**Kick-off: tracked unmanned ground vehicle**

Our clearance crews still walk into damaged buildings and suspected ordnance sites. They need a battery-driven, remotely controlled tracked vehicle to carry the instruments in first. We'll build it ourselves, 30 a year.

**Work**
- Payload 200 kg on a flat deck. Our racks bolt down with M10 screws on a 100 mm grid, four by four.
- Four hours' mixed work on a charge.
- At least 9 km/h on the level, a 60% grade and a 30% side slope, all loaded.
- It must straddle rubble 450 mm high. In normal driving the deck surface may be no higher than 750 mm, because crews load it by hand.
- If power fails, it must keep its posture and stay where it is.

**Transport**
- At most 1,350 mm wide, antennas included, and 1,600 mm long when stowed on our trailers.
- 500 kg without payload.

**Site**
- Mud, dust, rain and standing water 500 mm deep.
- Radio control from 1 km in open ground. An operator walking ahead must also be able to lead it without using the radio link.
- The operator needs a view all round, by day and night.
- Emergency stop to ISO 13850, on the vehicle and by radio.

**Supply**
- A 51.2 V battery, charged from our existing 58 V, 25 A chargers.

**Making it**
We are a sheet-metal, welding and machining shop. We won't buy special gear cutters for one product. Two fitters with one hoist assemble each vehicle, so nothing heavy may need to be held in place by hand. Aim for a build cost of €70,000, bought parts included. Tooling has to pay for itself at 30 a year.

Crews repair these vehicles in the field workshop. A failed drive motor must come out without stripping the running gear.

# The design

**What the rubble and the deck ask together**

The two heights conflict. From the skid plate's underside to the deck's top the hull measures 448 mm. Two long fixed tracks that always cleared 450 mm would put the deck at 898 mm, over the 750 allowed. Flippers at the front alone would lift the nose and leave the rear belly on the rubble.

So the vehicle changes height. Four track pods swing about pivots 780 mm apart. At 18° down their lower runs lie flat, with the deck at about 674 mm. At 57° down the idlers carry the vehicle, and the skid plate clears 532 × sin 57° + 145 + 36 − 123 = 504 mm. At 90° up the pods stand beside the hull, and the length falls to 780 + 2 × 322 = 1,424 mm.

I size everything for 761 kg: an estimated 561 kg of vehicle plus 200 kg of payload.

**Nothing electrical in the pods**

Motors in the pods would shorten the drive, but power, brake and encoder cables would then cross a joint that swings 147° in muddy water. I keep the motors in the sealed hull and pass the torque through the pivot's centre. No cable crosses a moving joint.

Each sprocket has a 1.8 kW motor on a 40:1 planetary gearbox. It gives 4.9 × 40 × 0.94 = 184 Nm continuously and 400 Nm at peak. On a 60% grade the pull is 761 × 9.81 × 0.514 = 3,840 N. At the 160 mm pitch radius that makes 616 Nm, or 154 Nm a sprocket if shared evenly. Weight moves to the rear pods, so I estimate 271 Nm on each rear sprocket, rolling included. The motor can give that for about five minutes. At 175 rpm the 14 teeth of 72 mm pitch drive the vehicle at 10.6 km/h.

A 42CrMo4 quill floats between gearbox and sprocket hub. It carries torque only: 103 MPa in its 27 mm waist at 400 Nm. The hub has two 6008 bearings of its own. With the plug and circlip out, an M12 screw draws the quill. Once tray and battery are lifted out, the gearmotor comes out through the hatch with the pod still whole.

**Lifting the vehicle and holding it there**

With the tracks rolling freely and a quarter of the full weight, pods included, on an idler 506 mm from the pivot, measured level, a pod needs at most 761 / 4 × 9.81 × 0.506 = 944 Nm. The payload grid lies 110 mm behind the hull's middle, which adds about 30 Nm at the rear.

A ram on a 150 mm crank has a lever of only 43 mm at the ends of a 147° swing, so 1,300 Nm would take 30 kN. A plain coaxial planetary has its sun gear where the quill must pass. A worm sits beside the pivot and leaves it open. Its lead angle is 4.6°, below the 6.3° friction angle at a coefficient of 0.11, so at rest the worm locks without power. Shaking can lower the friction. The servo's brake must then hold 974 / 1,536 = 0.63 Nm; its torque isn't specified in the model yet.

The servo, a 32:1 head and a 48-tooth wheel give 2.39 × 1,536 × 0.94 × 0.40 = 1,380 Nm. I rate it at 1,300, with 2,200 peak and 4,400 holding for a hard landing. The 40% worm efficiency is the price of self-locking. A throated wheel needs a hob of the worm's own size, so worm and bronze rim are bought as a matched set.

**Side load at full height**

In a skid turn at full height, a pod may see its whole share of weight sideways: 1,866 N × 0.627 m = 1,170 Nm. With the overhung weight, 1,866 N × 0.141 m, the pivot carries about 1,430 Nm. Two opposed 32016 taper bearings, 41 mm apart between their middles, take about 35 kN each from it. At 4,400 Nm the worm pushes on the wheel with 46 kN, 51.5 mm further in, which adds 46 × 92.5 / 41 = 104 kN on the inner bearing. The sum of 139 kN stays inside a static rating of about 200 kN. The pivot tube's hexagon is its smallest driven section. There 4,400 Nm makes 89 MPa, taken on a 69.9 mm circle with a 50 mm bore.

The hull wall is 6 mm, and a welded 6 mm pad doubles it at each pivot. On the pod, a 40 mm root arm leads the side moment from a folded channel into the tube.

**Running gear from stock**

A moulded track of our own wouldn't pay at 120 a year. I build the pod round a stock 180 mm rubber track of 30 links. Two 10 mm plates of 6061, 50 mm apart, carry two road-wheel axles and a sliding idler. They are laser cut, then bored where sleeves fit. All their holes go straight through, so the same plates turn over for left and right pods. Angles and channels folded from 5 mm sheet stiffen them, which costs less than milling ribs from thick plate.

The idler moves 40 mm on an M16 screw. Drawn in, it lets the track slip on. Once the track is taut, four screws clamp the plates onto the carrier.

**A hull for thirty a year**

The hull is 5052 sheet, laser cut, folded and welded, and needs no dies of its own. Side boxes fill the space between the pods. The nose is the exception: its facets, lamp tunnels and screw bosses would make many short seams. It is sand cast in A356, with walls from 6 mm up and 2° draft on the lamp tunnels, then milled at the gasket face and the front. A sand pattern suits this volume; a die wouldn't.

Deck, rear panel and nose close on foam gaskets squeezed from 2.5 to 1.6 mm, with washers or nut heads as stops. The skid plate's screws end in blind holes.

**Power, stopping and heat**

The battery holds 51.2 × 125 = 6.4 kWh. Charged to 95%, it allows a mean 1.5 kW for four hours; what the crews' mixed work draws has still to be worked out. It lies 6 mm above the hull's floor, between two bulkheads, and has lifting eyes for the hoist. The drives stand on lids under the side boxes, on the same side of the hull as the motors they feed.

Two buttons and a built-in radio receiver open a two-channel safety relay. It removes torque from all eight drives and the supply from all eight spring-applied brakes. A mast carries the control radio's antenna. Cameras face all round. The lamps on nose and deck all shine forward and would leave the sides and the rear dark, so the four side cameras and the rear camera each have a 3 W ring of white LEDs round the lens. The rings are fed through the cameras' own leads and need no further hole or cable. Of the 144 W at 12 V, computer, radio and modem take 50. Nine cameras at an estimated 5 W and five rings take 60 W, or 71 W with the losses of their supply, which leaves 23 W for the Ethernet switch itself. A 3 m draw-wire with angle sensing lets an operator lead the vehicle.

The hull is sealed, so fans stir the inside air and heat sinks sit back to back on the two faces of the rear panel. I estimate 33 W/K in all, or 13 K for a mean loss of 430 W.

**Assembly and repair**

The hull is welded, leak tested and painted first. The nose is fitted out on a bench and screwed on. Gear cases go in through the hatch and hang on their dowels, and pivot cartridges enter from outside. Then come gearmotors, inner frames, sprockets, axles, outer frames and tracks. Battery, electronics tray, rear panel and deck finish it.

**Check against the brief**

- Payload and grid: the deck has sixteen M10 inserts at 100 mm; 200 kg to be load tested.
- Mass 500 kg: missed. The estimate is 561 kg: hull 206, battery 63, pods 241, sprocket drives 51. Before release the buyer must say whether the trailers can take 561 kg; if they can't, hull and pods must lose 61 kg, and their strength has to be worked out again. The model's hull and pods are still those of the 561 kg estimate.
- Straddling 450 mm: met, 504 mm.
- Deck under 750 mm: met, about 674 mm.
- Width 1,350 mm: met, about 1,190 mm over the antenna tips.
- Stowed length 1,600 mm: met, 1,424 mm.
- 9 km/h: met. The gearing allows 10.6 km/h, and at 9 km/h the motors push with 4 × 1,800 × 0.94 / 2.5 = 2,707 N, 36% of the weight, where firm level ground takes about a tenth.
- 60% grade: to be tested. Torque suffices, but for about five minutes at a time.
- 30% side slope: met statically while the loaded centre of mass is below 447 / 0.30 = 1,490 mm. The raised deck is at 952 mm: even with all 561 kg at that height, the payload's centre could lie 2 m above the deck.
- Posture and place without power: to be tested. The worm locks by calculation, and each 8 Nm motor brake holds 8 × 40 = 320 Nm at its sprocket, against the 271 Nm estimated at the rear on a 60% grade.
- Four hours, mud, dust, rain, 500 mm of water, 1 km radio, leading by wire, all-round view by day and ISO 13850: to be tested.
- All-round view by night: to be tested. At 100 lm/W a camera's LED ring gives 300 lm, which makes 300 / π = 95 cd straight out and half of that 60° off: 3.8 and 1.9 lux at 5 m, about what street lamps give. The rings at the sides and the rear leave 60° at the front to the head lamps and floodlights.
- Battery and charger: met, 51.2 V with a 58 V, 25 A socket.
- Motor removal: met, through the hatch, once tray and battery are out.
- No special gear cutters: met. Worm and rim are bought, and the splines are a standard size to JIS D 2001.
- Assembly with one hoist: to be tried on the first build.
- €70,000 and tooling that pays for itself: not costed. The stock track, folded hull, bought worm sets and shared pod parts serve it. Parts, hours and all tooling, such as the nose's pattern and the mould for the road wheels' tyres, must be priced before release.

Some weak spots remain, and two of them are open. Lifting with the tracks held asks an estimated 1,270 Nm of the 1,300 rated, too close for an estimate: the controller must let the tracks roll during a lift, or the servo must grow. Rim and hub are reamed together, as are tube, root arm and inner frame, so each is replaced as a marked set. A gear case passes the lamp's ring nut by only about 0.6 mm on its way in. A welded hull can't be relied on to keep that gap, so the nut, now 6 mm thick, must get thinner.

design.py (build123d, millimetres) builds the pieces and their assembly, and ends with product, the parts list, where each made piece names the folder of its shop programs. Part 1 of 4:

FILE: design.py
"""HANCER: a medium-class unmanned ground vehicle on four swinging track pods."""

import math
from functools import cache

from build123d import *


# Hull coordinates: x to the vehicle's left, y rearward from the front pivot axis, z from the pivots toward the deck.
WHEELBASE = 780
MID = WHEELBASE / 2
TRACK_X = 447
FRONT_SWING, REAR_SWING = -51, 51  # pod tips above the pivots' plane
SWING_DOWN, SWING_UP, OVERRUN = -57, 90, 1  # down gives 500 under the belly; the end stops lie one degree further

# Hull
WALL, BEND_R = 6, 9
HALF_WIDTH, BELLY, KNEE, ROOF, BROW = 280, -118, 165, 315, 272
LEAN = 12
OVERHANG, FRAME_T = 112, 10
SHELL = MID + OVERHANG
FRAME_Y = OVERHANG + FRAME_T
GASKET_T, SQUEEZED = 2.5, 1.6  # closed-cell foam; washers and rivet nut heads stop it at 36%
HATCH_X, HATCH_Y = 212, 340
DECK_T, DECK_X, DECK_Y = 8, 241, 370
DECK_TOP = ROOF + SQUEEZED + DECK_T
DECK_SCREWS = [(s * 227, y) for s in (1, -1) for y in (-355, -120, 120, 355)] + [(x, e * 355) for x in (-75, 75) for e in (1, -1)]
PAYLOAD_GRID = [(x, y) for x in (-150, -50, 50, 150) for y in (-40, 60, 160, 260)]
BULKHEAD_Y, BULKHEAD_TOP, BULKHEAD_FLANGE = 145, -40, 170  # the flange ends well short of the gear cases
BULKHEAD_TABS, TAB_W = (-100, 100), 40
SKID_T, SKID_TAP, BOSS_SPIGOT = 5, 17, 12
SKID_X, SKID_BOSSES = (-200, 0, 200), [(s * 160, e * 268) for s in (1, -1) for e in (1, -1)]  # all its screws end in blind holes
SKID_SCREWS = SKID_BOSSES + [(x, e * (SHELL + FRAME_T / 2)) for x in SKID_X for e in (1, -1)]
LUG_Y, LUG_RISE = (25, 125), 112
SIDE_CAMERA_Y, SIDE_CAMERA_RISE, SIDE_CAMERA_SCREW = -18, 64, 22
PANEL_SCREWS = [(s * x, z) for s in (1, -1) for x, z in ((90, -98), (258, -98), (258, 75), (238, 256), (90, 256))]
PANEL_STOP, PANEL_ISOLATOR, PANEL_SOCKET, PANEL_CAMERA, PANEL_VENT = (150, 200), (-10, 178), (-130, 165), (60, 212), (-190, 215)
DECK_STOP = (110, 318)

SINK_Z, SINK_W, SINK_L, SINK_BASE, SINK_H, FIN_T, FIN_PITCH = 72, 250, 130, 6, 28, 2.4, 6.5
FAN, FAN_T, FAN_PITCH, FAN_X, FAN_GLAND = 120, 25, 105, 62, 137
FAN_SCREWS = [(a * FAN_PITCH / 2, b * FAN_PITCH / 2) for a in (1, -1) for b in (1, -1)]
SINK_SCREWS = [(FAN_X, 40), (FAN_X, -40)]  # clear on this side, tapped on the other: two sinks screw into each other
PANEL_CHOPPER, CHOPPER_BOSS = (185, 55), 80
CHOPPER_SCREWS = [(a * 25, b * 100) for a in (1, -1) for b in (1, -1)]

# Side boxes
BOX_T, BOX_R = 4, 6
BOX_X, BOX_HALF, BOX_FLOOR, BOX_SHOULDER, BOX_LEAN = 537, 142, -115, 152, 10
SIDE_CAP_Z, SIDE_CAP_D, SIDE_CAP_CIRCLE = -8, 140, 116
ANTENNA_RISE, ANTENNA_H, ANTENNA_SEAT = 112, 22, 15
ANTENNA_SCREWS = [(17, 0), (-17, 0)]
ANTENNA_WAY = (0.05, 0.35, 0.94)
GNSS_X = 400  # on the right box's roof
WAY_HALF, WAY_LOW, WAY_HIGH = 118, -63, 125  # from the hull into a side box
RACK_X, RACK_SIZE, RACK_OPENING, RACK_TOP = 404, (242, 272), (198, 224), BOX_FLOOR - SQUEEZED  # the drives' rack closes the box from below
RACK_SCREWS = [(RACK_X + x, y) for x in (-110, 0, 110) for y in (-124, 0, 124) if x or y]
MAST_AT, MAST_CIRCLE, MAST_D, MAST_LENGTH, MAST_SOCKET = (298, 298), 78, 50, 370, 20
COLLAR_Z, COLLAR_T, COLLAR_R, COUPLER_Y = 422, 12, 33, 48
MAST_PAD = (-44, 196, 46)  # from the mast: inboard edge, outboard edge, half width
MAST_GLAND, LEAD_HOLE = (298, 420), MAST_LENGTH - 44

# Nose
NOSE_Y, FACE_X, CHEEK = -204, 130, 27
FACE_LOW, FACE_HIGH, CHIN = -66, 205, (-170, -107)
NOSE_BACK = -FRAME_Y - SQUEEZED
NOSE_WALL, NOSE_STOCK = 6, 3
HOOD_TOP = 268
EYE = [(92, 181, 10), (134, 202, 30), (226, 220, 24), (250, 197, 24), (252, 128, 24), (228, 105, 24), (134, 105, 24)]
LAMP_AT, LAMP_FLOOR = (162, 157), -95
SOCKET_SCREWS = [(112, 210), (180, 91), (200, 231)]
NOSE_SCREWS = [(s * x, z) for s in (1, -1) for x, z in ((55, -86), (165, -86), (150, 76), (140, 238))]  # all inboard of the gear cases
FANG_T = 4
LONG_FANG = ((114, 80), (152, 100), (142, 5), (82, -77), (110, 0))  # on the cheek, from the face's edge: two root corners, back, tip, belly
SHORT_FANG = ((45, 47), (83, 59), (73, -5), (37, -61), (49, -5))
LENS_Z, WINDOW_Z, BAR_Z, CORD_Z = 120, 166, 54, -12
SENSOR_SCREWS = [(s * x, z) for s in (1, -1) for x, z in ((68, 115), (38, 182))]
BAR_SCREWS, BAR_NOTCH = [(s * x, BAR_Z + z) for s in (1, -1) for x, z in ((97, 0), (60, 24), (60, -24))], 3
CORD_SCREWS = [(s * x, CORD_Z + z) for s in (1, -1) for x, z in ((27, 23), (21, -22))]
REEL_SCREWS, SNOUT_D, SNOUT_GROOVE = [(s * 26, CORD_Z) for s in (1, -1)], 22, 4
CORD_T, CORD_RECESS, CORD_TAB_T = 10, 3, 6
CAMERA_Y, PLINTH_T = -176, 20
CAMERA_SCREWS, CAMERA_TAP, CAMERA_WAY, WAY_D, CAMERA_SET_SCREW = [(-14, 6), (14, 6)], 10, 14, 18, -14

# Deck fittings
FLOOD_X, FLOOD_Y, FLOOD_RISE, FLOOD_WIDTH, FLOOD_FOOT = 172, 192, 80, 128, 32
FLOOD_GLAND = (40, 105)  # inboard of and behind the foot
HOOD_Y = 177
HOOD_SCREWS = [(s * 68, y) for s in (1, -1) for y in (40, 115)]

PIVOT_D, PIVOT_CIRCLE = 150, 180
PAD_FACE, FLANGE_T = HALF_WIDTH + WALL, 14
CASE_IN, CASE_BACK, CASE_OUT, CASE_HALF, CASE_END = 194, 260, HALF_WIDTH - WALL, 108, 73
COVER_T = 10
COVER_SCREWS = [(z, s * 91) for z in (-82, 66) for s in (1, -1)]
MODULE, WHEEL_TEETH, WORM_D, BACKLASH = 4, 48, 50, 0.4
WORM_LEAD = math.pi * MODULE
WORM_RISE = (MODULE * WHEEL_TEETH + WORM_D) / 2
WORM_X, WHEEL_FACE, WORM_HALF, WORM_SEAT, WORM_BEARING_W = 234, 36, 32, 46, 21.25
WORM_SCREWS = [(a * 30, b * 30) for a in (1, -1) for b in (1, -1)]
STOP_PHASE, STOP_LUG, STOP_R = 90 - (SWING_UP + SWING_DOWN) / 2, 12, 71  # the hub's lug points up in the middle of the swing; its half angle and reach
TUBE_HEX, TUBE_END, TUBE_FLANGE, TUBE_NOSE, TUBE_CIRCLE = 70, 372, 14, 418, 112
ROOT_T = 40
SPLINE_MODULE, SPLINE_TEETH, SPLINE_ANGLE, SPLINE_SHIFT, SPLINE_PLAY = 1.25, 24, 20, 0.6, 0.1  # JIS D 2001 32 x 24 x 1.25, flank fit; the shaft's root is as deep as the hob cuts
INNER_BEARING, OUTER_BEARING, SHAFT_BEARING = 270, 312, 391
GEARHEAD_RATIO, GEARBOX_RATIO, GEARBOX_CIRCLE = 32, 40, 156
READ_R, ENCODER_HOLE = 61, 94

# Pod coordinates: u from the pivot to the idler, v across it toward the upper run, w outward from the track's middle.
LINK, LINKS, TEETH = 72, 30, 14
TRACK_W, BAND_T, CORD_DEPTH, TREAD_H, HORN_H, SLACK_R = 180, 18, 12, 36, 22, 300
SPROCKET_R = TEETH * LINK / math.tau - CORD_DEPTH
SPROCKET_CIRCLE = 72
IDLER, IDLER_R = (532, 0), 145
ROAD_WHEELS, ROAD_R, TYRE_T = ((298, -147), (122, -206)), 80, 10
ROLLER, ROLLER_R = (335, 106.2), 40  # up against the upper run
FRAME_GAP, PLATE_T, RAIL_T = 50, 10, 5
FRAME_W = FRAME_GAP / 2 + PLATE_T
SLEEVE_D, TENSION_IN, TENSION_OUT = 64, 20, 20  # the track goes taut 10 out from where it sags, and is slipped on 20 in
CLAMP_SCREWS = [(-25, 50), (-25, -50)]  # from the idler
RAIL_U, RAIL_PITCH, RAIL_V = 220, 115, 22
SPACERS = [(RAIL_U, RAIL_V), (200, -138), ROLLER]
BLOCK_U = RAIL_U + RAIL_PITCH
LOWER_RAIL, LOWER_PITCH, LOWER_TILT = (126, -59), 152, 11  # its rear end clears the horns of the taut track by 10
CAP_CIRCLE, STAY_W = 100, 60

BATTERY_SIZE, BATTERY_LOW = (370, 480, 240), -106
BATTERY_SCREWS, BATTERY_SEAT = [(s * 60, e * 268) for s in (1, -1) for e in (1, -1)], BULKHEAD_TOP + SQUEEZED
TRAY_MOUNTS = [(s * 168, e * 226) for s in (1, -1) for e in (1, -1)]
TRAY_T, MOUNT_H, TRAY_FAN = 4, 20, (0, -305)
TRAY_TOP = BATTERY_LOW + BATTERY_SIZE[2] + MOUNT_H + TRAY_T
BOARD_AT, BOARD_SIZE, BOARD_T, STANDOFF_H = (5, -177), (130, 90), 1.6, 12
BOARD_SCREWS = [(x, e * 40) for x in (-60, -11, 60) for e in (1, -1)]
SOCKET_H = 8
# name: place on the tray, size, sockets on its top
UNITS = {
    "Vision computer": ((-125, -155), (100, 110, 55), [(-30, 40), (30, -40), (30, 10)]),
    "Ethernet switch": ((130, -155), (90, 110, 35), [(x, y) for y in (-44, -16, 16, 44) for x in (-30, 0, 30)] + [(15, 0)]),
    "Safety relay": ((0, -101), (120, 30, 50), [(x, -7) for x in range(-42, 43, 14)] + [(x, 7) for x in range(-49, 50, 14)]),
    "Power distributor": ((0, 0), (124, 120, 50), [(-35, 42), (40, 42), (-45, -45), (45, -45), (-48, 10)]),
    "Radio": ((130, 0), (90, 136, 20), [(25, 62), (-25, 62), (25, -62)]),
    "Modem": ((-130, 0), (90, 136, 20), [(-25, 62), (-25, -62), (25, -62), (25, 62)]),
    "Converter 24 V": ((130, 150), (90, 110, 40), [(0, 40), (-25, -40), (25, -40)] + [(x, 0) for x in range(-32, 33, 16)]),
    "Converter 12 V": ((-130, 150), (90, 110, 40), [(0, 40), (-30, -40), (-10, -40), (10, -40), (30, -40)]),
    "Plus contactor": ((-38, 116), (60, 56, 58), [(-12, 12), (14, 12), (-20, -18), (22, -18)]),
    "Minus contactor": ((38, 116), (60, 56, 58), [(12, 12), (-14, 12), (20, -18), (-22, -18)]),
    "Main fuse": ((-38, 205), (70, 30, 40), [(-18, 0), (18, 0)]),
    "Precharge unit": ((42, 205), (76, 30, 20), [(x, 0) for x in range(-30, 31, 15)]),
    "Charge guard": ((115, 260), (70, 30, 30), [(-18, 0), (18, 0)]),
}
BOARD_PLUGS = {
    "right lamp": (-44, -36), "light bar": (-22, -36), "cord": (0, -36), "left lamp": (22, -36), "precharge": (44, -36), "computer": (-57, 0),
    "right flood": (-44, 36), "relay": (-22, 36), "hub": (0, 36), "supply": (22, 36), "left flood": (44, 36),
}
TRACTION_DRIVE, SWING_DRIVE = ((438, 55), (100, 96, 64)), ((342, 55), (108, 46, 34))  # place on the rack, size
TRACTION_SOCKETS = [(-36, 12), (-17, 7), (-4, 5), (17, 5), (36, 12), (7, 5)]  # place and cable: phases, brake, encoder, CAN, supply, stop
SWING_SOCKETS = [(-47, 4), (-26, 8), (26, 5), (47, 7), (7, 5)]  # encoder, motor, CAN, supply, stop
SWING_LEVEL, FEED_LEVEL = -35, TRAY_TOP + 34

SEAT, PLAY, PILOT_PLAY = 0.01, 0.02, 0.06  # on the radius of a shaft that is pressed in, off one that slides in, and off a large pilot
CLEARANCE = {3: 3.4, 4: 4.5, 5: 5.5, 6: 6.6, 8: 9, 10: 11}
PITCH = {3: 0.5, 4: 0.7, 5: 0.8, 6: 1, 8: 1.25, 10: 1.5, 12: 1.75, 16: 2}
RIVET_NUT = {6: (9, 13, 22), 8: (11, 15, 26), 10: (13, 19, 28)}  # hole, head, length
ON_BASE = (Align.CENTER, Align.CENTER, Align.MIN)
UNDER = (Align.CENTER, Align.CENTER, Align.MAX)


# ---------------------------------------------------------------- sketches and features
def sin(degrees):
    return math.sin(math.radians(degrees))


def cos(degrees):
    return math.cos(math.radians(degrees))


def tan(degrees):
    return math.tan(math.radians(degrees))


def polar(r, angle, centre=(0, 0)):
    return (centre[0] + r * cos(angle), centre[1] + r * sin(angle))


def bolt_circle(d, count, first=0):
    return [polar(d / 2, first + k * 360 / count) for k in range(count)]


def outline(*corners):
    """A sketch through corners (x, y), or (x, y, radius) where they are rounded."""
    with BuildSketch() as sketch:
        Polygon(*[c[:2] for c in corners], align=None)
        for x, y, *radius in corners:
            if radius:
                fillet(sketch.vertices().sort_by_distance((x, y, 0))[0], radius[0])
    return sketch.sketch


def mirrored(*half):
    """The corners of an outline that is symmetric about its second axis."""
    return [*half, *[(-x, *rest) for x, *rest in reversed(half)]]


def chamfered(profile):
    """A turned profile of (r, z) or (r, z, chamfer) as plain corners."""
    corners = []
    for k, (r, z, *size) in enumerate(profile):
        for other in (profile[k - 1], profile[(k + 1) % len(profile)]) if size else ():
            share = size[0] / math.dist((r, z), other[:2])
            corners.append((r + (other[0] - r) * share, z + (other[1] - z) * share))
        if not size:
            corners.append((r, z))
    return corners


def half_section(profile):
    return Plane.XZ * outline(*chamfered(profile))


def bent(corners, thickness, radius):
    """The section of a bent sheet; the metal lies to the left of the line through the corners."""
    points = [Vector(*c) for c in corners]
    ways = [(b - a).normalized() for a, b in zip(points, points[1:])]
    near, far = [], []
    for k, point in enumerate(points):
        before, after = ways[max(k - 1, 0)], ways[min(k, len(ways) - 1)]
        across = Vector(0, 0, 1).cross(before + after) * (thickness / (1 + before.dot(after)))
        turn = before.cross(after).Z
        radii = [(), ()] if abs(turn) < 1e-9 else [(radius + thickness,), (radius,)][:: 1 if turn > 0 else -1]
        near.append((point.X, point.Y, *radii[0]))
        far.append((point.X + across.X, point.Y + across.Y, *radii[1]))
    return outline(*near, *reversed(far))


def leaving(a, b):
    """The angle on circle a (x, y, r) at which a band that runs anticlockwise leaves it for circle b."""
    lean = max(-1, min(1, (a[2] - b[2]) / math.dist(a[:2], b[:2])))
    return math.degrees(math.atan2(b[1] - a[1], b[0] - a[0]) - math.acos(round(lean, 12)))


def wrapped(*circles):
    """A sketch bounded by a band round circles (x, y, r); a negative r is a hollow."""
    with BuildSketch() as sketch:
        with BuildLine():
            for k, (x, y, r) in enumerate(circles):
                following = circles[(k + 1) % len(circles)]
                on, off = leaving(circles[k - 1], circles[k]), leaving(circles[k], following)
                sweep = (off - on) % 360 if r > 0 else -((on - off) % 360)
                ThreePointArc(*[polar(r, on + sweep * share, (x, y)) for share in (0, 0.5, 1)])
                start, end = polar(r, off, (x, y)), polar(following[2], off, following)
                if math.dist(start, end) > 1e-3:
                    Line(start, end)
        make_face()
    return sketch.sketch


class BlindTap(BasePartObject):
    """A blind tapped hole down from the location, with the tap drill's run-out and point."""

    def __init__(self, d, depth):
        core, floor = (d - PITCH[d]) / 2, depth + 2.5 * PITCH[d]
        section = half_section([(0, 0), (d / 2, 0), (d / 2, -depth), (core, -depth), (core, -floor), (0, -floor - core * tan(20))])
        super().__init__(Solid.revolve(section.face(), 360, Axis.Z), mode=Mode.SUBTRACT)


def holes(d, places):
    """Holes through the sketch in hand."""
    with Locations(*places):
        Circle(d / 2, mode=Mode.SUBTRACT)


CASE_DOWELS, CASE_SCREWS = bolt_circle(PIVOT_CIRCLE, 2), bolt_circle(PIVOT_CIRCLE, 2, 90)  # they hold a gear case on the wall before its pivot goes in


def lean_x(z):
    return HALF_WIDTH - (z - KNEE) * tan(LEAN)


def facing_front(y):
    return Plane((0, y, 0), x_dir=(1, 0, 0), z_dir=(0, -1, 0))


UPPER_SIDE = Plane((HALF_WIDTH, 0, KNEE), x_dir=(0, 1, 0), z_dir=(cos(LEAN), 0, sin(LEAN)))
SHOULDER = Plane((BOX_X, 0, BOX_SHOULDER), x_dir=(0, 1, 0), z_dir=(cos(BOX_LEAN), 0, sin(BOX_LEAN)))
SHOULDER_X = BOX_X - (ROOF - BOX_SHOULDER) * tan(BOX_LEAN)
END_OUTLINE = mirrored((HALF_WIDTH, BELLY, 2), (HALF_WIDTH, KNEE, 15), (lean_x(BROW), BROW, 2))


def make_side_plate():
    with BuildPart() as plate:
        extrude(Plane.XZ * bent([(HALF_WIDTH, BELLY), (HALF_WIDTH, KNEE), (lean_x(ROOF), ROOF)], WALL, BEND_R), SHELL, both=True)
        top, brow = (ROOF - KNEE) / cos(LEAN), (BROW - KNEE) / cos(LEAN)
        with BuildSketch(UPPER_SIDE):
            for end in (1, -1):
                add(outline((end * MID, top), (end * SHELL, brow), (end * SHELL, top)))
                with Locations((end * (MID - SIDE_CAMERA_Y), SIDE_CAMERA_RISE)):
                    Circle(6)
                    with Locations((SIDE_CAMERA_SCREW, 0), (-SIDE_CAMERA_SCREW, 0)):
                        Circle(CLEARANCE[4] / 2)
        extrude(amount=-WALL, mode=Mode.SUBTRACT)
        with BuildSketch(Plane.YZ.offset(HALF_WIDTH)):
            with Locations((MID, 0), (-MID, 0)):  # pivot seats
                Circle(PIVOT_D / 2 + 0.2)
                with Locations(*bolt_circle(PIVOT_CIRCLE, 8, 22.5)):
                    Circle(CLEARANCE[10] / 2)
                with Locations(*CASE_DOWELS):
                    Circle(5)
                with Locations(*CASE_SCREWS):
                    Circle(CLEARANCE[6] / 2)
            add(outline(*mirrored((WAY_HALF, WAY_LOW, 5), (WAY_HALF, WAY_HIGH, 20))))
        extrude(amount=-WALL, mode=Mode.SUBTRACT)
    return plate.part


def make_belly_plate():
    with BuildPart() as plate:
        with BuildSketch():
            Rectangle(2 * CASE_OUT, 2 * SHELL)
            holes(BOSS_SPIGOT, SKID_BOSSES)
            with Locations(*[(x, e * (MID - BULKHEAD_Y + WALL / 2)) for x in BULKHEAD_TABS for e in (1, -1)]):  # slots for the bulkheads' tabs, welded shut
                Rectangle(TAB_W + 0.4, WALL + 0.4, mode=Mode.SUBTRACT)
        extrude(amount=WALL)
    return plate.part


def make_pivot_pad():  # doubles the wall round a pivot, which carries 1200 Nm in a skid turn at full height
    with BuildPart() as pad:
        with BuildSketch():
            add(outline((OVERHANG, BELLY, 6), (OVERHANG, KNEE - 9, 20), (BOX_HALF - MID, KNEE - 9, 6), (BOX_HALF - MID, BELLY, 6)))
            holes(PIVOT_D + 0.4, [(0, 0)])
            holes(CLEARANCE[10], bolt_circle(PIVOT_CIRCLE, 8, 22.5))
            holes(10, CASE_DOWELS)
            holes(CLEARANCE[6], CASE_SCREWS)
        extrude(amount=WALL / 2, both=True)
    return pad.part


SKID_BOSS = [(0, 0), (BOSS_SPIGOT / 2 - PILOT_PLAY, 0, 0.5), (BOSS_SPIGOT / 2 - PILOT_PLAY, WALL), (11, WALL), (11, 23, 1), (0, 23)]


def make_skid_boss():
    with BuildPart() as boss:
        revolve(half_section(SKID_BOSS))
        with Locations(Rotation(180, 0, 0)):
            BlindTap(5, SKID_TAP)
    return boss.part


def make_skid_plate():
    with BuildPart() as plate:
        with BuildSketch():
            RectangleRounded(2 * HALF_WIDTH, 2 * (SHELL + FRAME_T + 7), 3)
        extrude(amount=SKID_T)
        with Locations(*[(x, y, SKID_T) for x, y in SKID_SCREWS]):
            CounterSinkHole(CLEARANCE[5] / 2, 5.7, counter_sink_angle=90)
    return plate.part


def make_roof_plate():
    half, brow_half = lean_x(ROOF) - WALL * cos(LEAN), lean_x(BROW) - WALL * cos(LEAN)
    with BuildPart() as plate:
        extrude(Plane.YZ * bent([(SHELL, BROW), (MID, ROOF), (-MID, ROOF), (-SHELL, BROW)], WALL, BEND_R), brow_half, both=True)
        with BuildSketch(Plane.XY.offset(ROOF)):
            RectangleRounded(2 * HATCH_X, 2 * HATCH_Y, 25)
            with Locations(*DECK_SCREWS):
                Circle(RIVET_NUT[8][0] / 2)
        extrude(amount=-WALL, mode=Mode.SUBTRACT)
        edge = mirrored((MID + 6, half), (SHELL, brow_half - 0.3), (SHELL, brow_half + 1))
        for side in (1, -1):  # the edges follow the leaning sides
            extrude(outline(*[(side * x, y) for y, x in edge]), ROOF + 1, dir=(0, 0, 1), mode=Mode.SUBTRACT)
    return plate.part


def eye(side, grown=0):
    """The outline of a lamp recess, seen from the front."""
    with BuildSketch() as sketch:
        add(outline(*[(side * x, z, r) for x, z, r in EYE]))
        if grown:
            offset(amount=grown)
    return sketch.sketch


def nose_seat(hole):
    with BuildSketch() as sketch:
        add(outline(*END_OUTLINE))
        add(outline(*mirrored((85, -60, 15), (85, 85, 15), (62, 110, 15), (62, 245, 15))), mode=Mode.SUBTRACT)
        add([eye(1, -3), eye(-1, -3)], mode=Mode.SUBTRACT)
        holes(hole, NOSE_SCREWS)
    return sketch.sketch


SKID_TAPS = [Location((x, BELLY, FRAME_T / 2), (90, 0, 0)) for x in SKID_X]  # in the end frames' lower edges


def make_front_frame():
    with BuildPart() as frame:
        with BuildSketch():
            add(nose_seat(CLEARANCE[6]))
            holes(4, [(s * x, z) for x, z in SOCKET_SCREWS for s in (1, -1)])
        extrude(amount=FRAME_T)
        with Locations(*SKID_TAPS):
            BlindTap(5, SKID_TAP)
    return frame.part


def make_nose_gasket():
    with BuildPart() as gasket:
        extrude(nose_seat(12.5), GASKET_T)
    return gasket.part


def panel_seat(hole):
    with BuildSketch() as sketch:
        add(outline(*END_OUTLINE))
        add(outline(*mirrored((242, -82, 20), (242, KNEE, 20), (216, 240, 20))), mode=Mode.SUBTRACT)
        holes(hole, PANEL_SCREWS)
    return sketch.sketch


def make_rear_frame():
    with BuildPart() as frame:
        extrude(panel_seat(8), FRAME_T)
        with Locations(*SKID_TAPS):
            BlindTap(5, SKID_TAP)
    return frame.part


def make_panel_gasket():
    with BuildPart() as gasket:
        extrude(panel_seat(16.5), GASKET_T)
    return gasket.part


def make_rear_panel():
    with BuildPart() as panel:
        with BuildSketch():
            add(outline(*END_OUTLINE))
            holes(CLEARANCE[8], PANEL_SCREWS)
            holes(22.5, [PANEL_STOP, (PANEL_CHOPPER[0], PANEL_CHOPPER[1] + CHOPPER_BOSS)])
            holes(48.5, [PANEL_ISOLATOR])
            holes(32.5, [PANEL_SOCKET, PANEL_CAMERA])
            holes(12, [PANEL_VENT, (FAN_GLAND, SINK_Z), (-FAN_GLAND, SINK_Z)])
            holes(CLEARANCE[6], [(s * x, SINK_Z + z) for x, z in SINK_SCREWS for s in (1, -1)])
            holes(6, [(PANEL_CHOPPER[0] + x, PANEL_CHOPPER[1] + z) for x, z in CHOPPER_SCREWS])
        extrude(amount=WALL)
    return panel.part


def sink_section():
    """Under each fan: two rows of fins with a gap for the screws between them, and two ribs that take the fan."""
    with BuildSketch() as sketch:
        Rectangle(SINK_W, SINK_BASE, align=(Align.CENTER, Align.MIN))
        with Locations((FAN_X, SINK_H / 2), (-FAN_X, SINK_H / 2)):
            with GridLocations(FAN_PITCH, 0, 2, 1):
                Rectangle(8, SINK_H)
            with GridLocations(52, 0, 2, 1), GridLocations(FIN_PITCH, 0, 6, 1):
                Rectangle(FIN_T, SINK_H)
    return sketch.sketch


SINK_TAPS = [(s * FAN_X + x, y) for s in (1, -1) for x, y in FAN_SCREWS]


def make_heat_sink():
    with BuildPart() as sink:
        extrude(Plane.XZ * sink_section(), SINK_L / 2, both=True)
        with Locations(*SINK_SCREWS):
            Hole(CLEARANCE[6] / 2)
        with Locations(*[(-x, y) for x, y in SINK_SCREWS]):
            Hole(3)
        with Locations(*[(x, y, SINK_H) for x, y in SINK_TAPS]):
            BlindTap(4, 12)
    return sink.part


def make_bulkhead():
    foot, radius = BELLY + WALL, WALL + 1.5
    with BuildPart() as bulkhead:
        extrude(Plane.YZ * bent([(BULKHEAD_Y, foot), (BULKHEAD_Y, BULKHEAD_TOP), (BULKHEAD_Y - 36, BULKHEAD_TOP)], WALL, radius), BULKHEAD_FLANGE, both=True)
        with BuildSketch(facing_front(BULKHEAD_Y)):
            add(outline(*mirrored((CASE_OUT, foot), (CASE_OUT, BULKHEAD_TOP - 2 * WALL - radius), (BULKHEAD_FLANGE, BULKHEAD_TOP - 2 * WALL - radius))))
            with Locations(*[(x, foot) for x in BULKHEAD_TABS]):
                Rectangle(TAB_W, 2 * (WALL - 1))
        extrude(amount=WALL)
        with Locations(*[(x, MID - y, BULKHEAD_TOP) for x, y in BATTERY_SCREWS if y > 0]):
            Hole(RIVET_NUT[8][0] / 2, WALL)
    return bulkhead.part


def make_lifting_lug():
    with BuildPart() as lug:
        with BuildSketch():
            add(outline((0, -36), (58, 28, 16), (0, 34)))
            holes(16, [(20, 12)])
        extrude(amount=FRAME_T / 2, both=True)
    return lug.part


def make_side_box(with_mast):
    with BuildPart() as box:
        corners = [(HALF_WIDTH, BOX_FLOOR), (BOX_X, BOX_FLOOR), (BOX_X, BOX_SHOULDER), (SHOULDER_X, ROOF), (lean_x(ROOF - BOX_T), ROOF)]
        extrude(Plane.XZ * bent(corners, BOX_T, BOX_R), BOX_HALF, both=True)
        with BuildSketch(Plane.YZ.offset(BOX_X)):
            with Locations((0, SIDE_CAP_Z)):
                Circle(45.2)
                with Locations(*bolt_circle(SIDE_CAP_CIRCLE, 3, 90)):
                    Circle(CLEARANCE[5] / 2)
        extrude(amount=-BOX_T, mode=Mode.SUBTRACT)
        with BuildSketch(SHOULDER):
            with Locations((0, ANTENNA_RISE)):
                Circle(6.5)
                with Locations(*ANTENNA_SCREWS):
                    Circle(RIVET_NUT[6][0] / 2)
        extrude(amount=-BOX_T, mode=Mode.SUBTRACT)
        with BuildSketch(Plane.XY.offset(BOX_FLOOR)):
            with Locations((RACK_X, 0)):
                RectangleRounded(*RACK_OPENING, 8)
            with Locations(*RACK_SCREWS):
                Circle(RIVET_NUT[6][0] / 2)
        extrude(amount=BOX_T, mode=Mode.SUBTRACT)
        with BuildSketch(Plane.XY.offset(ROOF)):
            with Locations((MAST_GLAND[0], MAST_GLAND[1] - MID) if with_mast else (GNSS_X, 0)):
                Circle(6)
            if with_mast:
                with Locations(*[(MAST_AT[0] + x, MAST_AT[1] - MID + y) for x, y in bolt_circle(MAST_CIRCLE, 4, 45)]):
                    Circle(CLEARANCE[6] / 2)
        extrude(amount=-BOX_T, mode=Mode.SUBTRACT)
    return box.part


def make_left_side_box():
    return make_side_box(True)


def make_right_side_box():
    return make_side_box(False)


def make_side_box_end():
    low, top, out = BOX_FLOOR + BOX_T, ROOF - BOX_T, BOX_X - BOX_T
    shoulder = BOX_SHOULDER - BOX_T * tan(BOX_LEAN / 2)
    with BuildPart() as end:
        corners = [(HALF_WIDTH, low), (out, low, BOX_R), (out, shoulder, BOX_R), (out - (top - shoulder) * tan(BOX_LEAN), top, BOX_R), (lean_x(top), top), (HALF_WIDTH, KNEE, BEND_R + WALL)]
        extrude(outline(*corners), BOX_T / 2, both=True)
    return end.part


CAP_GROOVE = (63, 67, 2.3)  # O-ring 127 x 3, outside the screws: inner and outer radius, depth
SIDE_CAP = [(0, 16), (62, 16), (SIDE_CAP_D / 2, 8), (SIDE_CAP_D / 2, 0), (45, 0), (45, -4, 1), (40, -4), (40, 10), (0, 10)]


def make_side_cap():
    with BuildPart() as cap:
        revolve(half_section(SIDE_CAP))
        add(ring(2 * CAP_GROOVE[0], 2 * CAP_GROOVE[1], CAP_GROOVE[2]), mode=Mode.SUBTRACT)
        with Locations(*[Location((x, y, 0), (180, 0, 0)) for x, y in bolt_circle(SIDE_CAP_CIRCLE, 3)]):
            BlindTap(5, 10)
    return cap.part


def make_deck():
    with BuildPart() as deck:
        with BuildSketch():
            RectangleRounded(2 * DECK_X, 2 * DECK_Y, 14)
            holes(CLEARANCE[8], DECK_SCREWS)
            holes(RIVET_NUT[10][0], PAYLOAD_GRID)
            holes(22.5, [DECK_STOP])
            holes(6, [(s * FLOOD_X + x, FLOOD_Y - MID) for s in (1, -1) for x in (-FLOOD_FOOT, FLOOD_FOOT)])
            holes(12, [(s * (FLOOD_X - FLOOD_GLAND[0]), FLOOD_Y - MID + FLOOD_GLAND[1]) for s in (1, -1)])
            holes(CLEARANCE[5], [(x, HOOD_Y - MID + y) for x, y in HOOD_SCREWS])
            holes(CLEARANCE[5], [(x, HOOD_Y - MID + 70) for x in (-25, 25)])
            holes(14, [(0, HOOD_Y - MID + 70)])
        extrude(amount=DECK_T)
    return deck.part


def make_deck_gasket():
    with BuildPart() as gasket:
        with BuildSketch():
            RectangleRounded(2 * DECK_X, 2 * DECK_Y, 14)
            RectangleRounded(2 * HATCH_X, 2 * HATCH_Y, 25, mode=Mode.SUBTRACT)
            holes(RIVET_NUT[8][1] + 0.5, DECK_SCREWS)
        extrude(amount=GASKET_T)
    return gasket.part


def make_floodlight_bracket():
    half = FLOOD_WIDTH / 2 + BOX_T
    with BuildPart() as bracket:
        extrude(Plane.XZ * bent([(-half, FLOOD_RISE + 16), (-half, 0), (half, 0), (half, FLOOD_RISE + 16)], BOX_T, BOX_R), 16, both=True)
        fillet(bracket.edges().filter_by(Axis.X).group_by(Axis.Z)[-1], 14)
        with Locations((FLOOD_FOOT, 0), (-FLOOD_FOOT, 0)):
            Hole(CLEARANCE[6] / 2)
        with Locations(Plane.YZ.shift_origin((0, 0, FLOOD_RISE))):
            Hole(CLEARANCE[6] / 2)
    return bracket.part


def make_camera_hood():
    with BuildPart() as hood:
        extrude(Plane.XZ * outline(*mirrored((84, 0), (84, 140, 22))), -130)
        extrude(Plane.XZ * outline(*mirrored((77, 14, 6), (77, 133, 15))), -22, mode=Mode.SUBTRACT)  # sun shade
        extrude(facing_front(22) * outline(*mirrored((68, 24, 6), (68, 124, 8))), -4, mode=Mode.SUBTRACT)  # opening behind the window
        extrude(facing_front(26) * outline(*mirrored((80, 0), (80, 136, 18))), -100, mode=Mode.SUBTRACT)
        for x, y in HOOD_SCREWS:  # bosses for inserts
            with Locations((math.copysign(72, x), y)):
                Box(22, 24, 14, align=ON_BASE)
            with Locations((x, y)):
                Cylinder(3, 14, align=ON_BASE, mode=Mode.SUBTRACT)
    return hood.part


def make_hood_window():
    with BuildPart() as window:
        extrude(outline(*mirrored((76.5, 14.5, 6), (76.5, 132.5, 15))), 3)
    return window.part


ANTENNA_BLOCK = [(6, 0), (26, 0, 0.5), (26, ANTENNA_H, 3), (6, ANTENNA_H)]


def make_antenna_block():
    with BuildPart() as block:
        revolve(half_section(ANTENNA_BLOCK))  # tapped M12 for the antenna base
        with Locations(*[(x, y, ANTENNA_H) for x, y in ANTENNA_SCREWS]):
            CounterBoreHole(CLEARANCE[6] / 2, 5.5, ANTENNA_H - ANTENNA_SEAT)
        with Locations(*ANTENNA_SCREWS):  # the rivet nuts' heads locate it
            Hole(RIVET_NUT[6][1] / 2 + 0.25, SQUEEZED)
    return block.part


MAST_FOOT = [(15, 0), (47, 0, 0.5), (47, 8, 1), (31, 8), (31, 70, 2), (MAST_D / 2 + 0.1, 70, 1), (MAST_D / 2 + 0.1, MAST_SOCKET), (15, MAST_SOCKET)]
MAST_HEAD = [(MAST_D / 2 + 0.1, -26, 1), (33, -26, 2), (33, 6), (20, 20), (6, 20), (6, 0), (MAST_D / 2 + 0.1, 0)]
FOOT_SET_SCREW, HEAD_SET_SCREW = 50, -13


def radial(z, r, angle=0):
    return Plane((*polar(r, angle), z), z_dir=(cos(angle), sin(angle), 0)).location


def make_mast_pad():  # spans the side box's roof and takes the foot's screws
    inboard, outboard, half = MAST_PAD
    with BuildPart() as pad:
        with BuildSketch():
            add(outline((inboard, -half, 6), (outboard, -half / 2, 12), (outboard, half, 6), (inboard, half, 6)))
            holes(6, bolt_circle(MAST_CIRCLE, 4, 45))
        extrude(amount=FRAME_T)
    return pad.part


def make_mast_foot():
    with BuildPart() as foot:
        revolve(half_section(MAST_FOOT))
        with Locations(*bolt_circle(MAST_CIRCLE, 4, 45)):
            Hole(CLEARANCE[6] / 2)
        with Locations(radial(FOOT_SET_SCREW, 31)):
            Hole(3, 10)
    return foot.part


def make_mast_head():
    with BuildPart() as head:
        revolve(half_section(MAST_HEAD))  # tapped M12 for the antenna base
        with Locations(radial(HEAD_SET_SCREW, 33)):
            Hole(3, 12)
    return head.part


def make_mast_tube():
    with BuildPart() as tube:
        with BuildSketch():
            Circle(MAST_D / 2)
            Circle(MAST_D / 2 - 3, mode=Mode.SUBTRACT)
        extrude(amount=MAST_LENGTH)
        with Locations(radial(LEAD_HOLE, MAST_D / 2, 90)):
            Hole(6, 10)
    return tube.part


def make_mast_collar():
    with BuildPart() as collar:
        with BuildSketch():
            add(wrapped((0, 0, COLLAR_R), (0, COUPLER_Y, 14)))
            holes(MAST_D + 0.4, [(0, 0)])
            holes(12, [(0, COUPLER_Y)])  # tapped M12 for the surge arrester
        extrude(amount=COLLAR_T)
        with Locations(radial(COLLAR_T / 2, COLLAR_R, -90)):
            Hole(3, 12)
    return collar.part


def make_drive_rack():
    with BuildPart() as rack:
        with BuildSketch():
            with Locations((RACK_X, 0)):
                RectangleRounded(*RACK_SIZE, 12)
            holes(4, [(x + b, e * y + a) for (x, y), size in (TRACTION_DRIVE, SWING_DRIVE) for e in (1, -1) for a, b in ear_holes(size)])
        extrude(amount=WALL)
        with Locations(*[(x, y, WALL) for x, y in RACK_SCREWS]):
            CounterSinkHole(CLEARANCE[6] / 2, 6.8, counter_sink_angle=90)
    return rack.part


RACK_GASKET_T = 2


def make_rack_gasket():  # heat-conducting, so that the whole box cools the drives; the rivet nuts' heads stop it at 20%
    with BuildPart() as gasket:
        with BuildSketch():
            with Locations((RACK_X, 0)):
                RectangleRounded(*RACK_SIZE, 12)
                RectangleRounded(*RACK_OPENING, 8, mode=Mode.SUBTRACT)
            holes(RIVET_NUT[6][1] + 0.5, RACK_SCREWS)
        extrude(amount=RACK_GASKET_T)
    return gasket.part


def make_electronics_tray():
    with BuildPart() as tray:
        with BuildSketch():
            RectangleRounded(*BATTERY_SIZE[:2], 12)
            with Locations(TRAY_FAN):  # over the front motors
                RectangleRounded(FAN + 20, FAN + 30, 10)
                Circle(FAN / 2 - 4, mode=Mode.SUBTRACT)
                holes(4, FAN_SCREWS)
            with Locations(UNITS["Charge guard"][0]):
                RectangleRounded(80, 60, 8)
            holes(CLEARANCE[6], TRAY_MOUNTS)
            holes(4, [(x + a, y + b) for (x, y), size, _ in UNITS.values() for a, b in ear_holes(size)])
            holes(4.2, [(BOARD_AT[0] + x, BOARD_AT[1] + y) for x, y in BOARD_SCREWS])
        extrude(amount=TRAY_T)
    return tray.part


def make_controller_board():
    with BuildPart() as board:
        with BuildSketch():
            Rectangle(*BOARD_SIZE)
            holes(3.2, BOARD_SCREWS)
        extrude(amount=BOARD_T)
    return board.part


# ---------------------------------------------------------------- nose and its fittings
def facets(wall, rim, stock):
    """The nose's faces as a point and an outward direction, moved in by the wall (by the rim next to the gasket)."""
    faces = [
        ((0, NOSE_Y, 0), (0, -1, 0), wall + 2 if wall else -stock),
        ((0, NOSE_Y, FACE_LOW), (0, CHIN[1] - FACE_LOW, NOSE_Y - CHIN[0]), wall),
        ((0, *CHIN), (0, BELLY - CHIN[1], CHIN[0] - NOSE_BACK), rim * 0.75),
        ((0, NOSE_Y, FACE_HIGH), (0, -sin(38), cos(38)), wall),
    ]
    for s in (1, -1):
        faces += [
            ((s * FACE_X, NOSE_Y, 0), (s * sin(CHEEK), -cos(CHEEK), 0), wall),
            ((s * HALF_WIDTH, NOSE_BACK, 0), (s, -tan(4), 0), rim),
            ((s * HALF_WIDTH, NOSE_BACK, KNEE), (s * cos(LEAN), -tan(4), sin(LEAN)), rim),
        ]
    faces.append(((0, NOSE_BACK, HOOD_TOP - 3), (0, -tan(4), 1), rim))
    return [(Vector(point) - Vector(way).normalized() * inset, Vector(way).normalized()) for point, way, inset in faces]


def faceted(faces, back):
    with BuildPart() as body:
        with Locations((0, back, 0)):
            Box(700, 200, 700, align=(Align.CENTER, Align.MAX, Align.CENTER))
        for point, way in faces:
            split(bisect_by=Plane(point, z_dir=way), keep=Keep.BOTTOM)
    return body.part


PEDESTAL_ROOF, SEAT_W, SEAT_D = 7, 42, 16  # a milled seat under the roof for the heads of the camera's screws: what it leaves, its cutter's travel and its cutter
SEAT_DEPTH = NOSE_BACK - CAMERA_Y + 1


def camera_pedestal(wall, stock, back):
    faces = [((0, NOSE_Y + (wall + 2 if wall else -stock), 0), (0, -1, 0)), ((0, NOSE_Y, HOOD_TOP - (wall + 4 if wall else -stock)), (0, -tan(2 if stock or wall else 0), 1)), ((0, NOSE_Y, FACE_HIGH - 8), (0, -tan(2), -1))]
    faces += [((s * (74 - wall), NOSE_Y, FACE_HIGH), (s * cos(12), -tan(3), sin(12))) for s in (1, -1)]
    return faceted(faces, back)


def eye_tunnel(side, grown, draft, back):
    """A drafted body on a lamp recess's outline, from the nose's back to ahead of its face."""
    depth = back - NOSE_Y + 10
    return loft([facing_front(back) * eye(side, grown), facing_front(back - depth) * eye(side, grown + depth * tan(draft))], ruled=True, mode=Mode.PRIVATE)


def nose_room():
    back = NOSE_BACK + NOSE_STOCK + 1
    with BuildPart() as room:
        add(faceted(facets(NOSE_WALL, 12, 0), back))
        add(camera_pedestal(NOSE_WALL, 0, back))
        for side in (1, -1):
            add(eye_tunnel(side, 3, 2, back + 1), mode=Mode.SUBTRACT)
        with Locations(*[facing_front(back + 1) * Pos(x, z) for x, z in NOSE_SCREWS]):  # screw bosses
            Cone(8, 11, 85, align=ON_BASE, mode=Mode.SUBTRACT)
    return room.part


def nose_skin(stock=0):
    """The nose's outside, with machining stock on its face, back and pedestal."""
    with BuildPart() as skin:
        add(faceted(facets(0, 0, stock), NOSE_BACK + stock))
        add(camera_pedestal(0, stock, NOSE_BACK + stock))
        for side in (1, -1):
            add(eye_tunnel(side, -3, 2, NOSE_BACK + NOSE_STOCK + 2), mode=Mode.SUBTRACT)
    return skin.part


def sensor_opening():
    return outline(*mirrored((26, LENS_Z - 24, 7), (26, WINDOW_Z + 23, 7)))


def make_nose():
    with BuildPart() as nose:
        add(nose_skin())
        add(nose_room(), mode=Mode.SUBTRACT)
        with BuildSketch(facing_front(NOSE_Y)):
            add(sensor_opening())
            with Locations((0, BAR_Z)):
                Circle(6.5)
            with Locations((0, CORD_Z)):
                Circle(SNOUT_D / 2)
            with Locations(*SENSOR_SCREWS, *BAR_SCREWS, *CORD_SCREWS):
                Circle(2)
            with Locations(*REEL_SCREWS):
                Circle(2)
        extrude(amount=-NOSE_WALL - 2, mode=Mode.SUBTRACT)
        with Locations(*[Plane((x, NOSE_BACK, z), z_dir=(0, 1, 0)).location for x, z in NOSE_SCREWS]):
            BlindTap(6, 11)
        with BuildSketch(facing_front(NOSE_BACK)):
            with Locations((0, HOOD_TOP - PEDESTAL_ROOF - SEAT_D / 2)):
                SlotCenterToCenter(SEAT_W, SEAT_D)
        extrude(amount=SEAT_DEPTH, mode=Mode.SUBTRACT)
        with Locations((0, CAMERA_Y, HOOD_TOP)):
            with Locations(*CAMERA_SCREWS):
                Hole(CLEARANCE[5] / 2, 14)
            with Locations((0, CAMERA_WAY)):
                Hole(WAY_D / 2, 14)
    return nose.part


def fang(corners):
    inner, outer, back, tip, belly = corners
    with BuildSketch() as sketch:
        with BuildLine():
            Line(inner, outer)
            ThreePointArc(outer, back, (tip[0] + 3, tip[1]))
            Line((tip[0] + 3, tip[1]), (tip[0], tip[1] + 2))
            ThreePointArc((tip[0], tip[1] + 2), belly, inner)
        make_face()
    return sketch.sketch


def make_long_fang():
    with BuildPart() as plate:
        extrude(fang(LONG_FANG), FANG_T / 2, both=True)
    return plate.part


def make_short_fang():
    with BuildPart() as plate:
        extrude(fang(SHORT_FANG), FANG_T / 2, both=True)
    return plate.part


def make_lamp_socket(side):
    """z runs rearward from the front frame."""
    depth = LAMP_FLOOR + OVERHANG
    with BuildPart() as socket:
        with BuildSketch():
            add(eye(side, 4))
            with Locations(*[(side * x, z) for x, z in SOCKET_SCREWS]):
                Circle(14)
            holes(CLEARANCE[4], [(side * x, z) for x, z in SOCKET_SCREWS])
        extrude(amount=4)
        extrude(eye(side, 0), depth + 3)
        extrude(eye(side, -3), depth, mode=Mode.SUBTRACT)
        with Locations((side * LAMP_AT[0], LAMP_AT[1])):
            Hole(30.3)
    return socket.part


def make_left_lamp_socket():
    return make_lamp_socket(-1)


def make_right_lamp_socket():
    return make_lamp_socket(1)


SENSOR_T, EAR_T = 12, 20


def make_sensor_block():
    with BuildPart() as block:
        extrude(outline(*mirrored((88, 92, 4), (88, 138, 4), (48, 138, 5), (48, 192, 4))), EAR_T)
        with Locations((0, 142, SENSOR_T)):
            Box(96, 120, EAR_T, align=ON_BASE, mode=Mode.SUBTRACT)
        with Locations((0, 170, SENSOR_T)):
            Box(120, 64, EAR_T, align=ON_BASE, mode=Mode.SUBTRACT)
        with BuildSketch(Plane.XY.offset(SENSOR_T)):  # seats of the two windows
            with Locations((0, WINDOW_Z)):
                RectangleRounded(42, 42, 5)
            with Locations((0, LENS_Z)):
                Circle(18)
        extrude(amount=-4, mode=Mode.SUBTRACT)
        with Locations((0, WINDOW_Z), (0, LENS_Z)):
            Hole(12)  # tapped M24 x 1 for the cameras' barrels
        with Locations(*SENSOR_SCREWS):
            Hole(CLEARANCE[4] / 2)
    return block.part


def bezel_notches():
    """The screws' heads lie in notches that run out at the edge."""
    with BuildSketch() as sketch:
        for x, z in BAR_SCREWS:
            with Locations(Location((x, z - BAR_Z), math.copysign(90, z - BAR_Z) if z != BAR_Z else 0 if x > 0 else 180)):
                SlotCenterPoint((6, 0), (0, 0), 10)
    return sketch.sketch


def make_light_bezel():
    with BuildPart() as bezel:
        with BuildSketch():
            RectangleRounded(206, 60, 4)
            SlotOverall(176, 30, mode=Mode.SUBTRACT)
            holes(CLEARANCE[4], [(x, z - BAR_Z) for x, z in BAR_SCREWS])
        extrude(amount=SENSOR_T)
        with BuildSketch():  # rebate for the light's rim
            SlotOverall(183, 37)
        extrude(amount=3, mode=Mode.SUBTRACT)
        extrude(Plane.XY.offset(SENSOR_T) * bezel_notches(), -BAR_NOTCH, mode=Mode.SUBTRACT)
    return bezel.part


def make_cord_outlet():
    with BuildPart() as outlet:
        extrude(outline(*mirrored((28, -30, 4), (37, 31, 4))), CORD_T)
        with BuildSketch(Plane.XY.offset(CORD_T)):
            RectangleRounded(36, 36, 4)
        extrude(amount=-CORD_RECESS, mode=Mode.SUBTRACT)
        with Locations(*[(x, z - CORD_Z) for x, z in CORD_SCREWS]):
            Hole(CLEARANCE[4] / 2)
        Hole(SNOUT_D / 2 + 0.5)
    return outlet.part


def make_cord_tab():  # the guide wire ends in it, and draws it home
    with BuildPart() as tab:
        with BuildSketch():
            RectangleRounded(26, 26, 3)
            holes(2, [(0, 0)])
        extrude(amount=CORD_TAB_T)
    return tab.part


def make_camera_plinth():
    with BuildPart() as plinth:
        with BuildSketch():
            RectangleRounded(78, 56, 6)
        extrude(amount=PLINTH_T)
        with Locations(*CAMERA_SCREWS):
            Hole(CLEARANCE[5] / 2)
        with Locations((0, CAMERA_WAY)):
            Hole(WAY_D / 2)
    return plinth.part


CAMERA_RISE, CAMERA_FRONT, BARREL_D, BARREL_L, BARREL_FLAT = 26, -32, 22, 20, 10


def make_camera_housing():
    with BuildPart() as housing:
        extrude(facing_front(CAMERA_FRONT) * outline(*mirrored((25, 0), (25, 48, 4))), -60)
        with BuildSketch(facing_front(CAMERA_FRONT)):
            with Locations((0, CAMERA_RISE - 1)):
                RectangleRounded(42, 40, 4)
        extrude(amount=-8, mode=Mode.SUBTRACT)
        with Locations(facing_front(CAMERA_FRONT) * Pos(0, CAMERA_RISE)):
            Hole(BARREL_D / 2, 56)  # the camera slides in, with its lead and plug behind it
        with Locations(*[Location((x, y, 0), (180, 0, 0)) for x, y in CAMERA_SCREWS]):
            BlindTap(5, CAMERA_TAP)
        with Locations((0, CAMERA_WAY)):
            Hole(WAY_D / 2, CAMERA_RISE)
        with Locations((0, CAMERA_SET_SCREW)):
            Hole(3, CAMERA_RISE)
    return housing.part


# ---------------------------------------------------------------- pivot and drives; z is the station
CUP_SEAT, CONE_SEAT, SEAL_LAND = 62.5 - 2 * SEAT, 40 + SEAT, 45  # radii for two 32016, N7 and k5, and for their seal
WHEEL_SHIM_T = 1  # between wheel hub and inner bearing, picked at assembly to centre the throat on the worm
CUP_SHOULDER, HOUSING_END = INNER_BEARING + WHEEL_SHIM_T + 29, OUTER_BEARING + 43
NIPPLE_AT, NIPPLE_TAP, GREASE_WAY = PAD_FACE + FLANGE_T + 8, 7, 3  # a grease gun's coupler clears the flange

PIVOT_HOUSING = [
    (CUP_SEAT, INNER_BEARING, 1), (PIVOT_D / 2 - PILOT_PLAY, INNER_BEARING, 1), (PIVOT_D / 2 - PILOT_PLAY, PAD_FACE), (108, PAD_FACE, 1), (108, PAD_FACE + FLANGE_T, 1), (72, PAD_FACE + FLANGE_T),
    (72, HOUSING_END, 2), (CUP_SEAT, HOUSING_END, 1), (CUP_SEAT, OUTER_BEARING), (57, OUTER_BEARING), (57, CUP_SHOULDER), (CUP_SEAT, CUP_SHOULDER),
]
SEAL_GROOVE = (99.5, 103.5, 2.3)  # O-ring 200 x 3, outside the screws: inner and outer radius, depth


def make_pivot_housing():
    inner, outer, depth = SEAL_GROOVE
    with BuildPart() as housing:
        revolve(half_section(PIVOT_HOUSING))
        with BuildSketch(Plane.XY.offset(PAD_FACE)):
            Circle(outer)
            Circle(inner, mode=Mode.SUBTRACT)
        extrude(amount=depth, mode=Mode.SUBTRACT)
        with Locations(*bolt_circle(PIVOT_CIRCLE, 8, 22.5)):
            Hole(CLEARANCE[10] / 2, 400)
        with Locations(*[(x, y, PAD_FACE) for x, y in CASE_SCREWS]):  # room for their heads
            Hole(6, 4)
        with Locations(radial(NIPPLE_AT, 72)):  # tapped M6 for a grease nipple between the bearings
            BlindTap(6, NIPPLE_TAP)
            Hole(GREASE_WAY / 2, 17)
    return housing.part


HEX_FROM, HEX_PLAY = 229, 0.05  # off each flat; the locknut clamps the wheel hub
THREAD_END, TAB_WASHER_T, TAB_SLOT_W, TAB_SLOT_FLOOR, TAB_SLOT_END = HEX_FROM - 3, 1.5, 10, 28, HEX_FROM - 1
PIVOT_TUBE = [
    (25, 211, 1), (32.5, 211, 1.5), (32.5, THREAD_END), (31, THREAD_END), (31, HEX_FROM), (39, HEX_FROM, 1), (39, INNER_BEARING + 1), (CONE_SEAT, INNER_BEARING + 1, 0.5), (CONE_SEAT, OUTER_BEARING + 29),
    (SEAL_LAND, OUTER_BEARING + 29, 1), (SEAL_LAND, TUBE_END - TUBE_FLANGE), (70, TUBE_END - TUBE_FLANGE, 1), (70, TUBE_END, 1), (42 - PILOT_PLAY, TUBE_END), (42 - PILOT_PLAY, TUBE_NOSE, 1),
    (34, TUBE_NOSE, 1), (34, SHAFT_BEARING), (30, SHAFT_BEARING), (30, SHAFT_BEARING - 3), (25, SHAFT_BEARING - 3),
]  # M65 x 2 for locknut KM13; seats for two 32016, a 6008 and two seals
TUBE_SCREWS, DOWELS = bolt_circle(TUBE_CIRCLE, 8, STOP_PHASE + 22.5), bolt_circle(TUBE_CIRCLE, 2, STOP_PHASE)  # as the pod has them


def tab_slot():
    """The slot through the tube's thread for the tongue of tab washer MB13."""
    return outline((TAB_SLOT_FLOOR, -TAB_SLOT_W / 2, 3.5), (42, -TAB_SLOT_W / 2), (42, TAB_SLOT_W / 2), (TAB_SLOT_FLOOR, TAB_SLOT_W / 2, 3.5))


def make_pivot_tube():
    with BuildPart() as tube:
        revolve(half_section(PIVOT_TUBE))
        with BuildSketch(Plane.XY.offset(HEX_FROM)):  # hexagon for the wheel hub
            Circle(45)
            RegularPolygon(TUBE_HEX / 2 - HEX_PLAY, 6, major_radius=False, mode=Mode.SUBTRACT)
        extrude(amount=INNER_BEARING + 1 - HEX_FROM, mode=Mode.SUBTRACT)
        extrude(tab_slot(), TAB_SLOT_END, dir=(0, 0, 1), mode=Mode.SUBTRACT)
        with Locations(*[(x, y, TUBE_END) for x, y in (*bolt_circle(TUBE_CIRCLE, 8, 22.5), *bolt_circle(TUBE_CIRCLE, 2))]):
            Hole(5, TUBE_FLANGE)
    return tube.part


# Worm and rim are a gear cutter's matched set, as a throat takes a hob of the worm's own size. To DIN 3996 the flanks bear 456 MPa at 1300 Nm and 593 at 2200,
# of 660 allowed; the teeth shear 95 of 128 MPa at 2200 Nm, and hold 4400 at a standstill, which is 2.7 g on two pods.
WHEEL_R = MODULE * WHEEL_TEETH / 2
WHEEL_IN, WHEEL_OUT, WHEEL_WEB, RIM_SEAT, HUB_FACE = WORM_X - WHEEL_FACE / 2, WORM_X + WHEEL_FACE / 2, 226, 238, 248
RIM_SCREWS, RIM_DOWELS = bolt_circle(136, 8, 22.5), bolt_circle(136, 2, 90)
RIM_DOWEL_D, RIM_DOWEL_HOLE = 10 + SEAT, 10 - 2 * SEAT  # m6 in P7, from a stock undersize dowel reamer
WHEEL_RIM = [(56, WHEEL_WEB), (78, WHEEL_WEB), (78, WHEEL_IN, 1), (WHEEL_R + 5, WHEEL_IN), (WHEEL_R + 5, WHEEL_OUT), (78, WHEEL_OUT, 1), (78, RIM_SEAT), (56, RIM_SEAT, 0.5)]


def tooth_gap(s):
    """The gap that the worm's thread sweeps as it rolls through the wheel, at s from the wheel's middle plane; it lies on the x axis."""
    rise, floor = WORM_LEAD / math.tau, math.sqrt((WORM_D / 2 + 1.2 * MODULE) ** 2 - s * s)

    def flank(side, h):  # h: from the worm's axis toward the wheel's
        r, x = math.hypot(h, s), WORM_RISE - h
        along = rise * math.atan(s / h) + side * ((WORM_LEAD + BACKLASH) / 4 - (r - WORM_D / 2) * tan(20))
        contact = (WHEEL_R - x) / (rise * s / r**2 + side * tan(20) * h / r)
        return math.hypot(x, contact), math.degrees(math.atan(contact / x) - (contact - along) / WHEEL_R)

    mouth = WORM_D / 2 - 1.3 * MODULE
    left, right = [[flank(side, h) for h in (mouth, (mouth + floor) / 2, floor)] for side in (1, -1)]
    with BuildSketch(Plane.XY.offset(WORM_X + s)) as sketch:
        with BuildLine():
            ThreePointArc(*[polar(*p) for p in left])
            ThreePointArc(polar(*left[2]), polar(WORM_RISE - floor - 0.1, (left[2][1] + right[2][1]) / 2), polar(*right[2]))
            ThreePointArc(*[polar(*p) for p in reversed(right)])
            Line(polar(*right[0]), polar(*left[0]))
        make_face()
    return sketch.sketch


def make_worm_wheel():
    gap = loft([tooth_gap(k * (WHEEL_FACE / 2 + 1) / 2) for k in range(-2, 3)])
    with BuildPart() as wheel:
        revolve(half_section(WHEEL_RIM))
        with Locations((0, 0, WORM_X)):  # throat
            Torus(WORM_RISE, WORM_D / 2 - MODULE, mode=Mode.SUBTRACT)
        with PolarLocations(0, WHEEL_TEETH):
            add(gap, mode=Mode.SUBTRACT)
        for d, at in ((10, RIM_SCREWS), (RIM_DOWEL_HOLE, RIM_DOWELS)):
            with Locations(*at):
                Hole(d / 2, WHEEL_OUT)
    return wheel.part


HUB_R, STOP_TO = 48, INNER_BEARING - 1
WHEEL_HUB = [
    (TUBE_HEX / 2, WHEEL_WEB, 0.5), (56 - PLAY, WHEEL_WEB, 0.5), (56 - PLAY, RIM_SEAT), (77, RIM_SEAT, 0.5), (77, HUB_FACE, 0.5), (STOP_R, HUB_FACE), (STOP_R, STOP_TO), (HUB_R, STOP_TO),
    (HUB_R, INNER_BEARING), (41.5, INNER_BEARING), (TUBE_HEX / 2, INNER_BEARING - 4),
]  # the cone leads the tube's hexagon in


def keyhole(hub, reach, half, root, tip):
    """A circle with a sector on its x side, rounded at the sector's root and tip."""
    with BuildSketch() as sketch:
        Circle(reach)
        add(outline((0, 0), *[polar(2 * reach, a) for a in (-half, 0, half)]), mode=Mode.INTERSECT)
        Circle(hub)
        for r, radius in ((hub, root), (reach, tip)):
            fillet([sketch.vertices().sort_by_distance((*polar(r, a), 0))[0] for a in (-half, half)], radius)
    return sketch.sketch


def make_wheel_hub():
    with BuildPart() as hub:
        revolve(half_section(WHEEL_HUB))
        with BuildSketch(Plane.XY.offset(HUB_FACE)):  # what stays is the stop lug
            Circle(STOP_R + 1)
            add(keyhole(HUB_R, STOP_R, STOP_LUG, 5, 1), mode=Mode.SUBTRACT)
        extrude(amount=STOP_TO - HUB_FACE, mode=Mode.SUBTRACT)
        with BuildSketch():
            RegularPolygon(TUBE_HEX / 2, 6, major_radius=False)
            for d, at in ((CLEARANCE[10], RIM_SCREWS), (RIM_DOWEL_HOLE, RIM_DOWELS)):
                with Locations(*at):
                    Circle(d / 2)
        extrude(amount=INNER_BEARING, mode=Mode.SUBTRACT)
    return hub.part


WORM_TAIL, WORM_KEY = 134, (109, 8, 45)  # key: middle, width, length
WORM_BLANK = [
    (0, -WORM_SEAT - 21), (15 + SEAT, -WORM_SEAT - 21, 1), (15 + SEAT, -WORM_SEAT), (19, -WORM_SEAT), (19, -WORM_HALF), (WORM_D / 2 + MODULE, -WORM_HALF), (WORM_D / 2 + MODULE, WORM_HALF), (19, WORM_HALF),
    (19, WORM_SEAT), (15 + SEAT, WORM_SEAT), (15 + SEAT, WORM_SEAT + 22, 1), (12.5 + SEAT / 2, WORM_SEAT + 22), (12.5 + SEAT / 2, WORM_TAIL, 1), (0, WORM_TAIL),
]
WORM_ROOT = WORM_D / 2 - 1.2 * MODULE
WORM_GROOVE = WORM_LEAD / 2 + BACKLASH / 2 - 2.4 * MODULE * tan(20)  # its width at the root


def keyseat(r, middle, width, length, depth):
    """The floor of a keyseat to DIN 6885, on the x side of a shaft."""
    with BuildSketch(Plane((r - depth, 0, middle), x_dir=(0, 0, 1), z_dir=(1, 0, 0))) as sketch:
        SlotOverall(length, width)
    return sketch.sketch
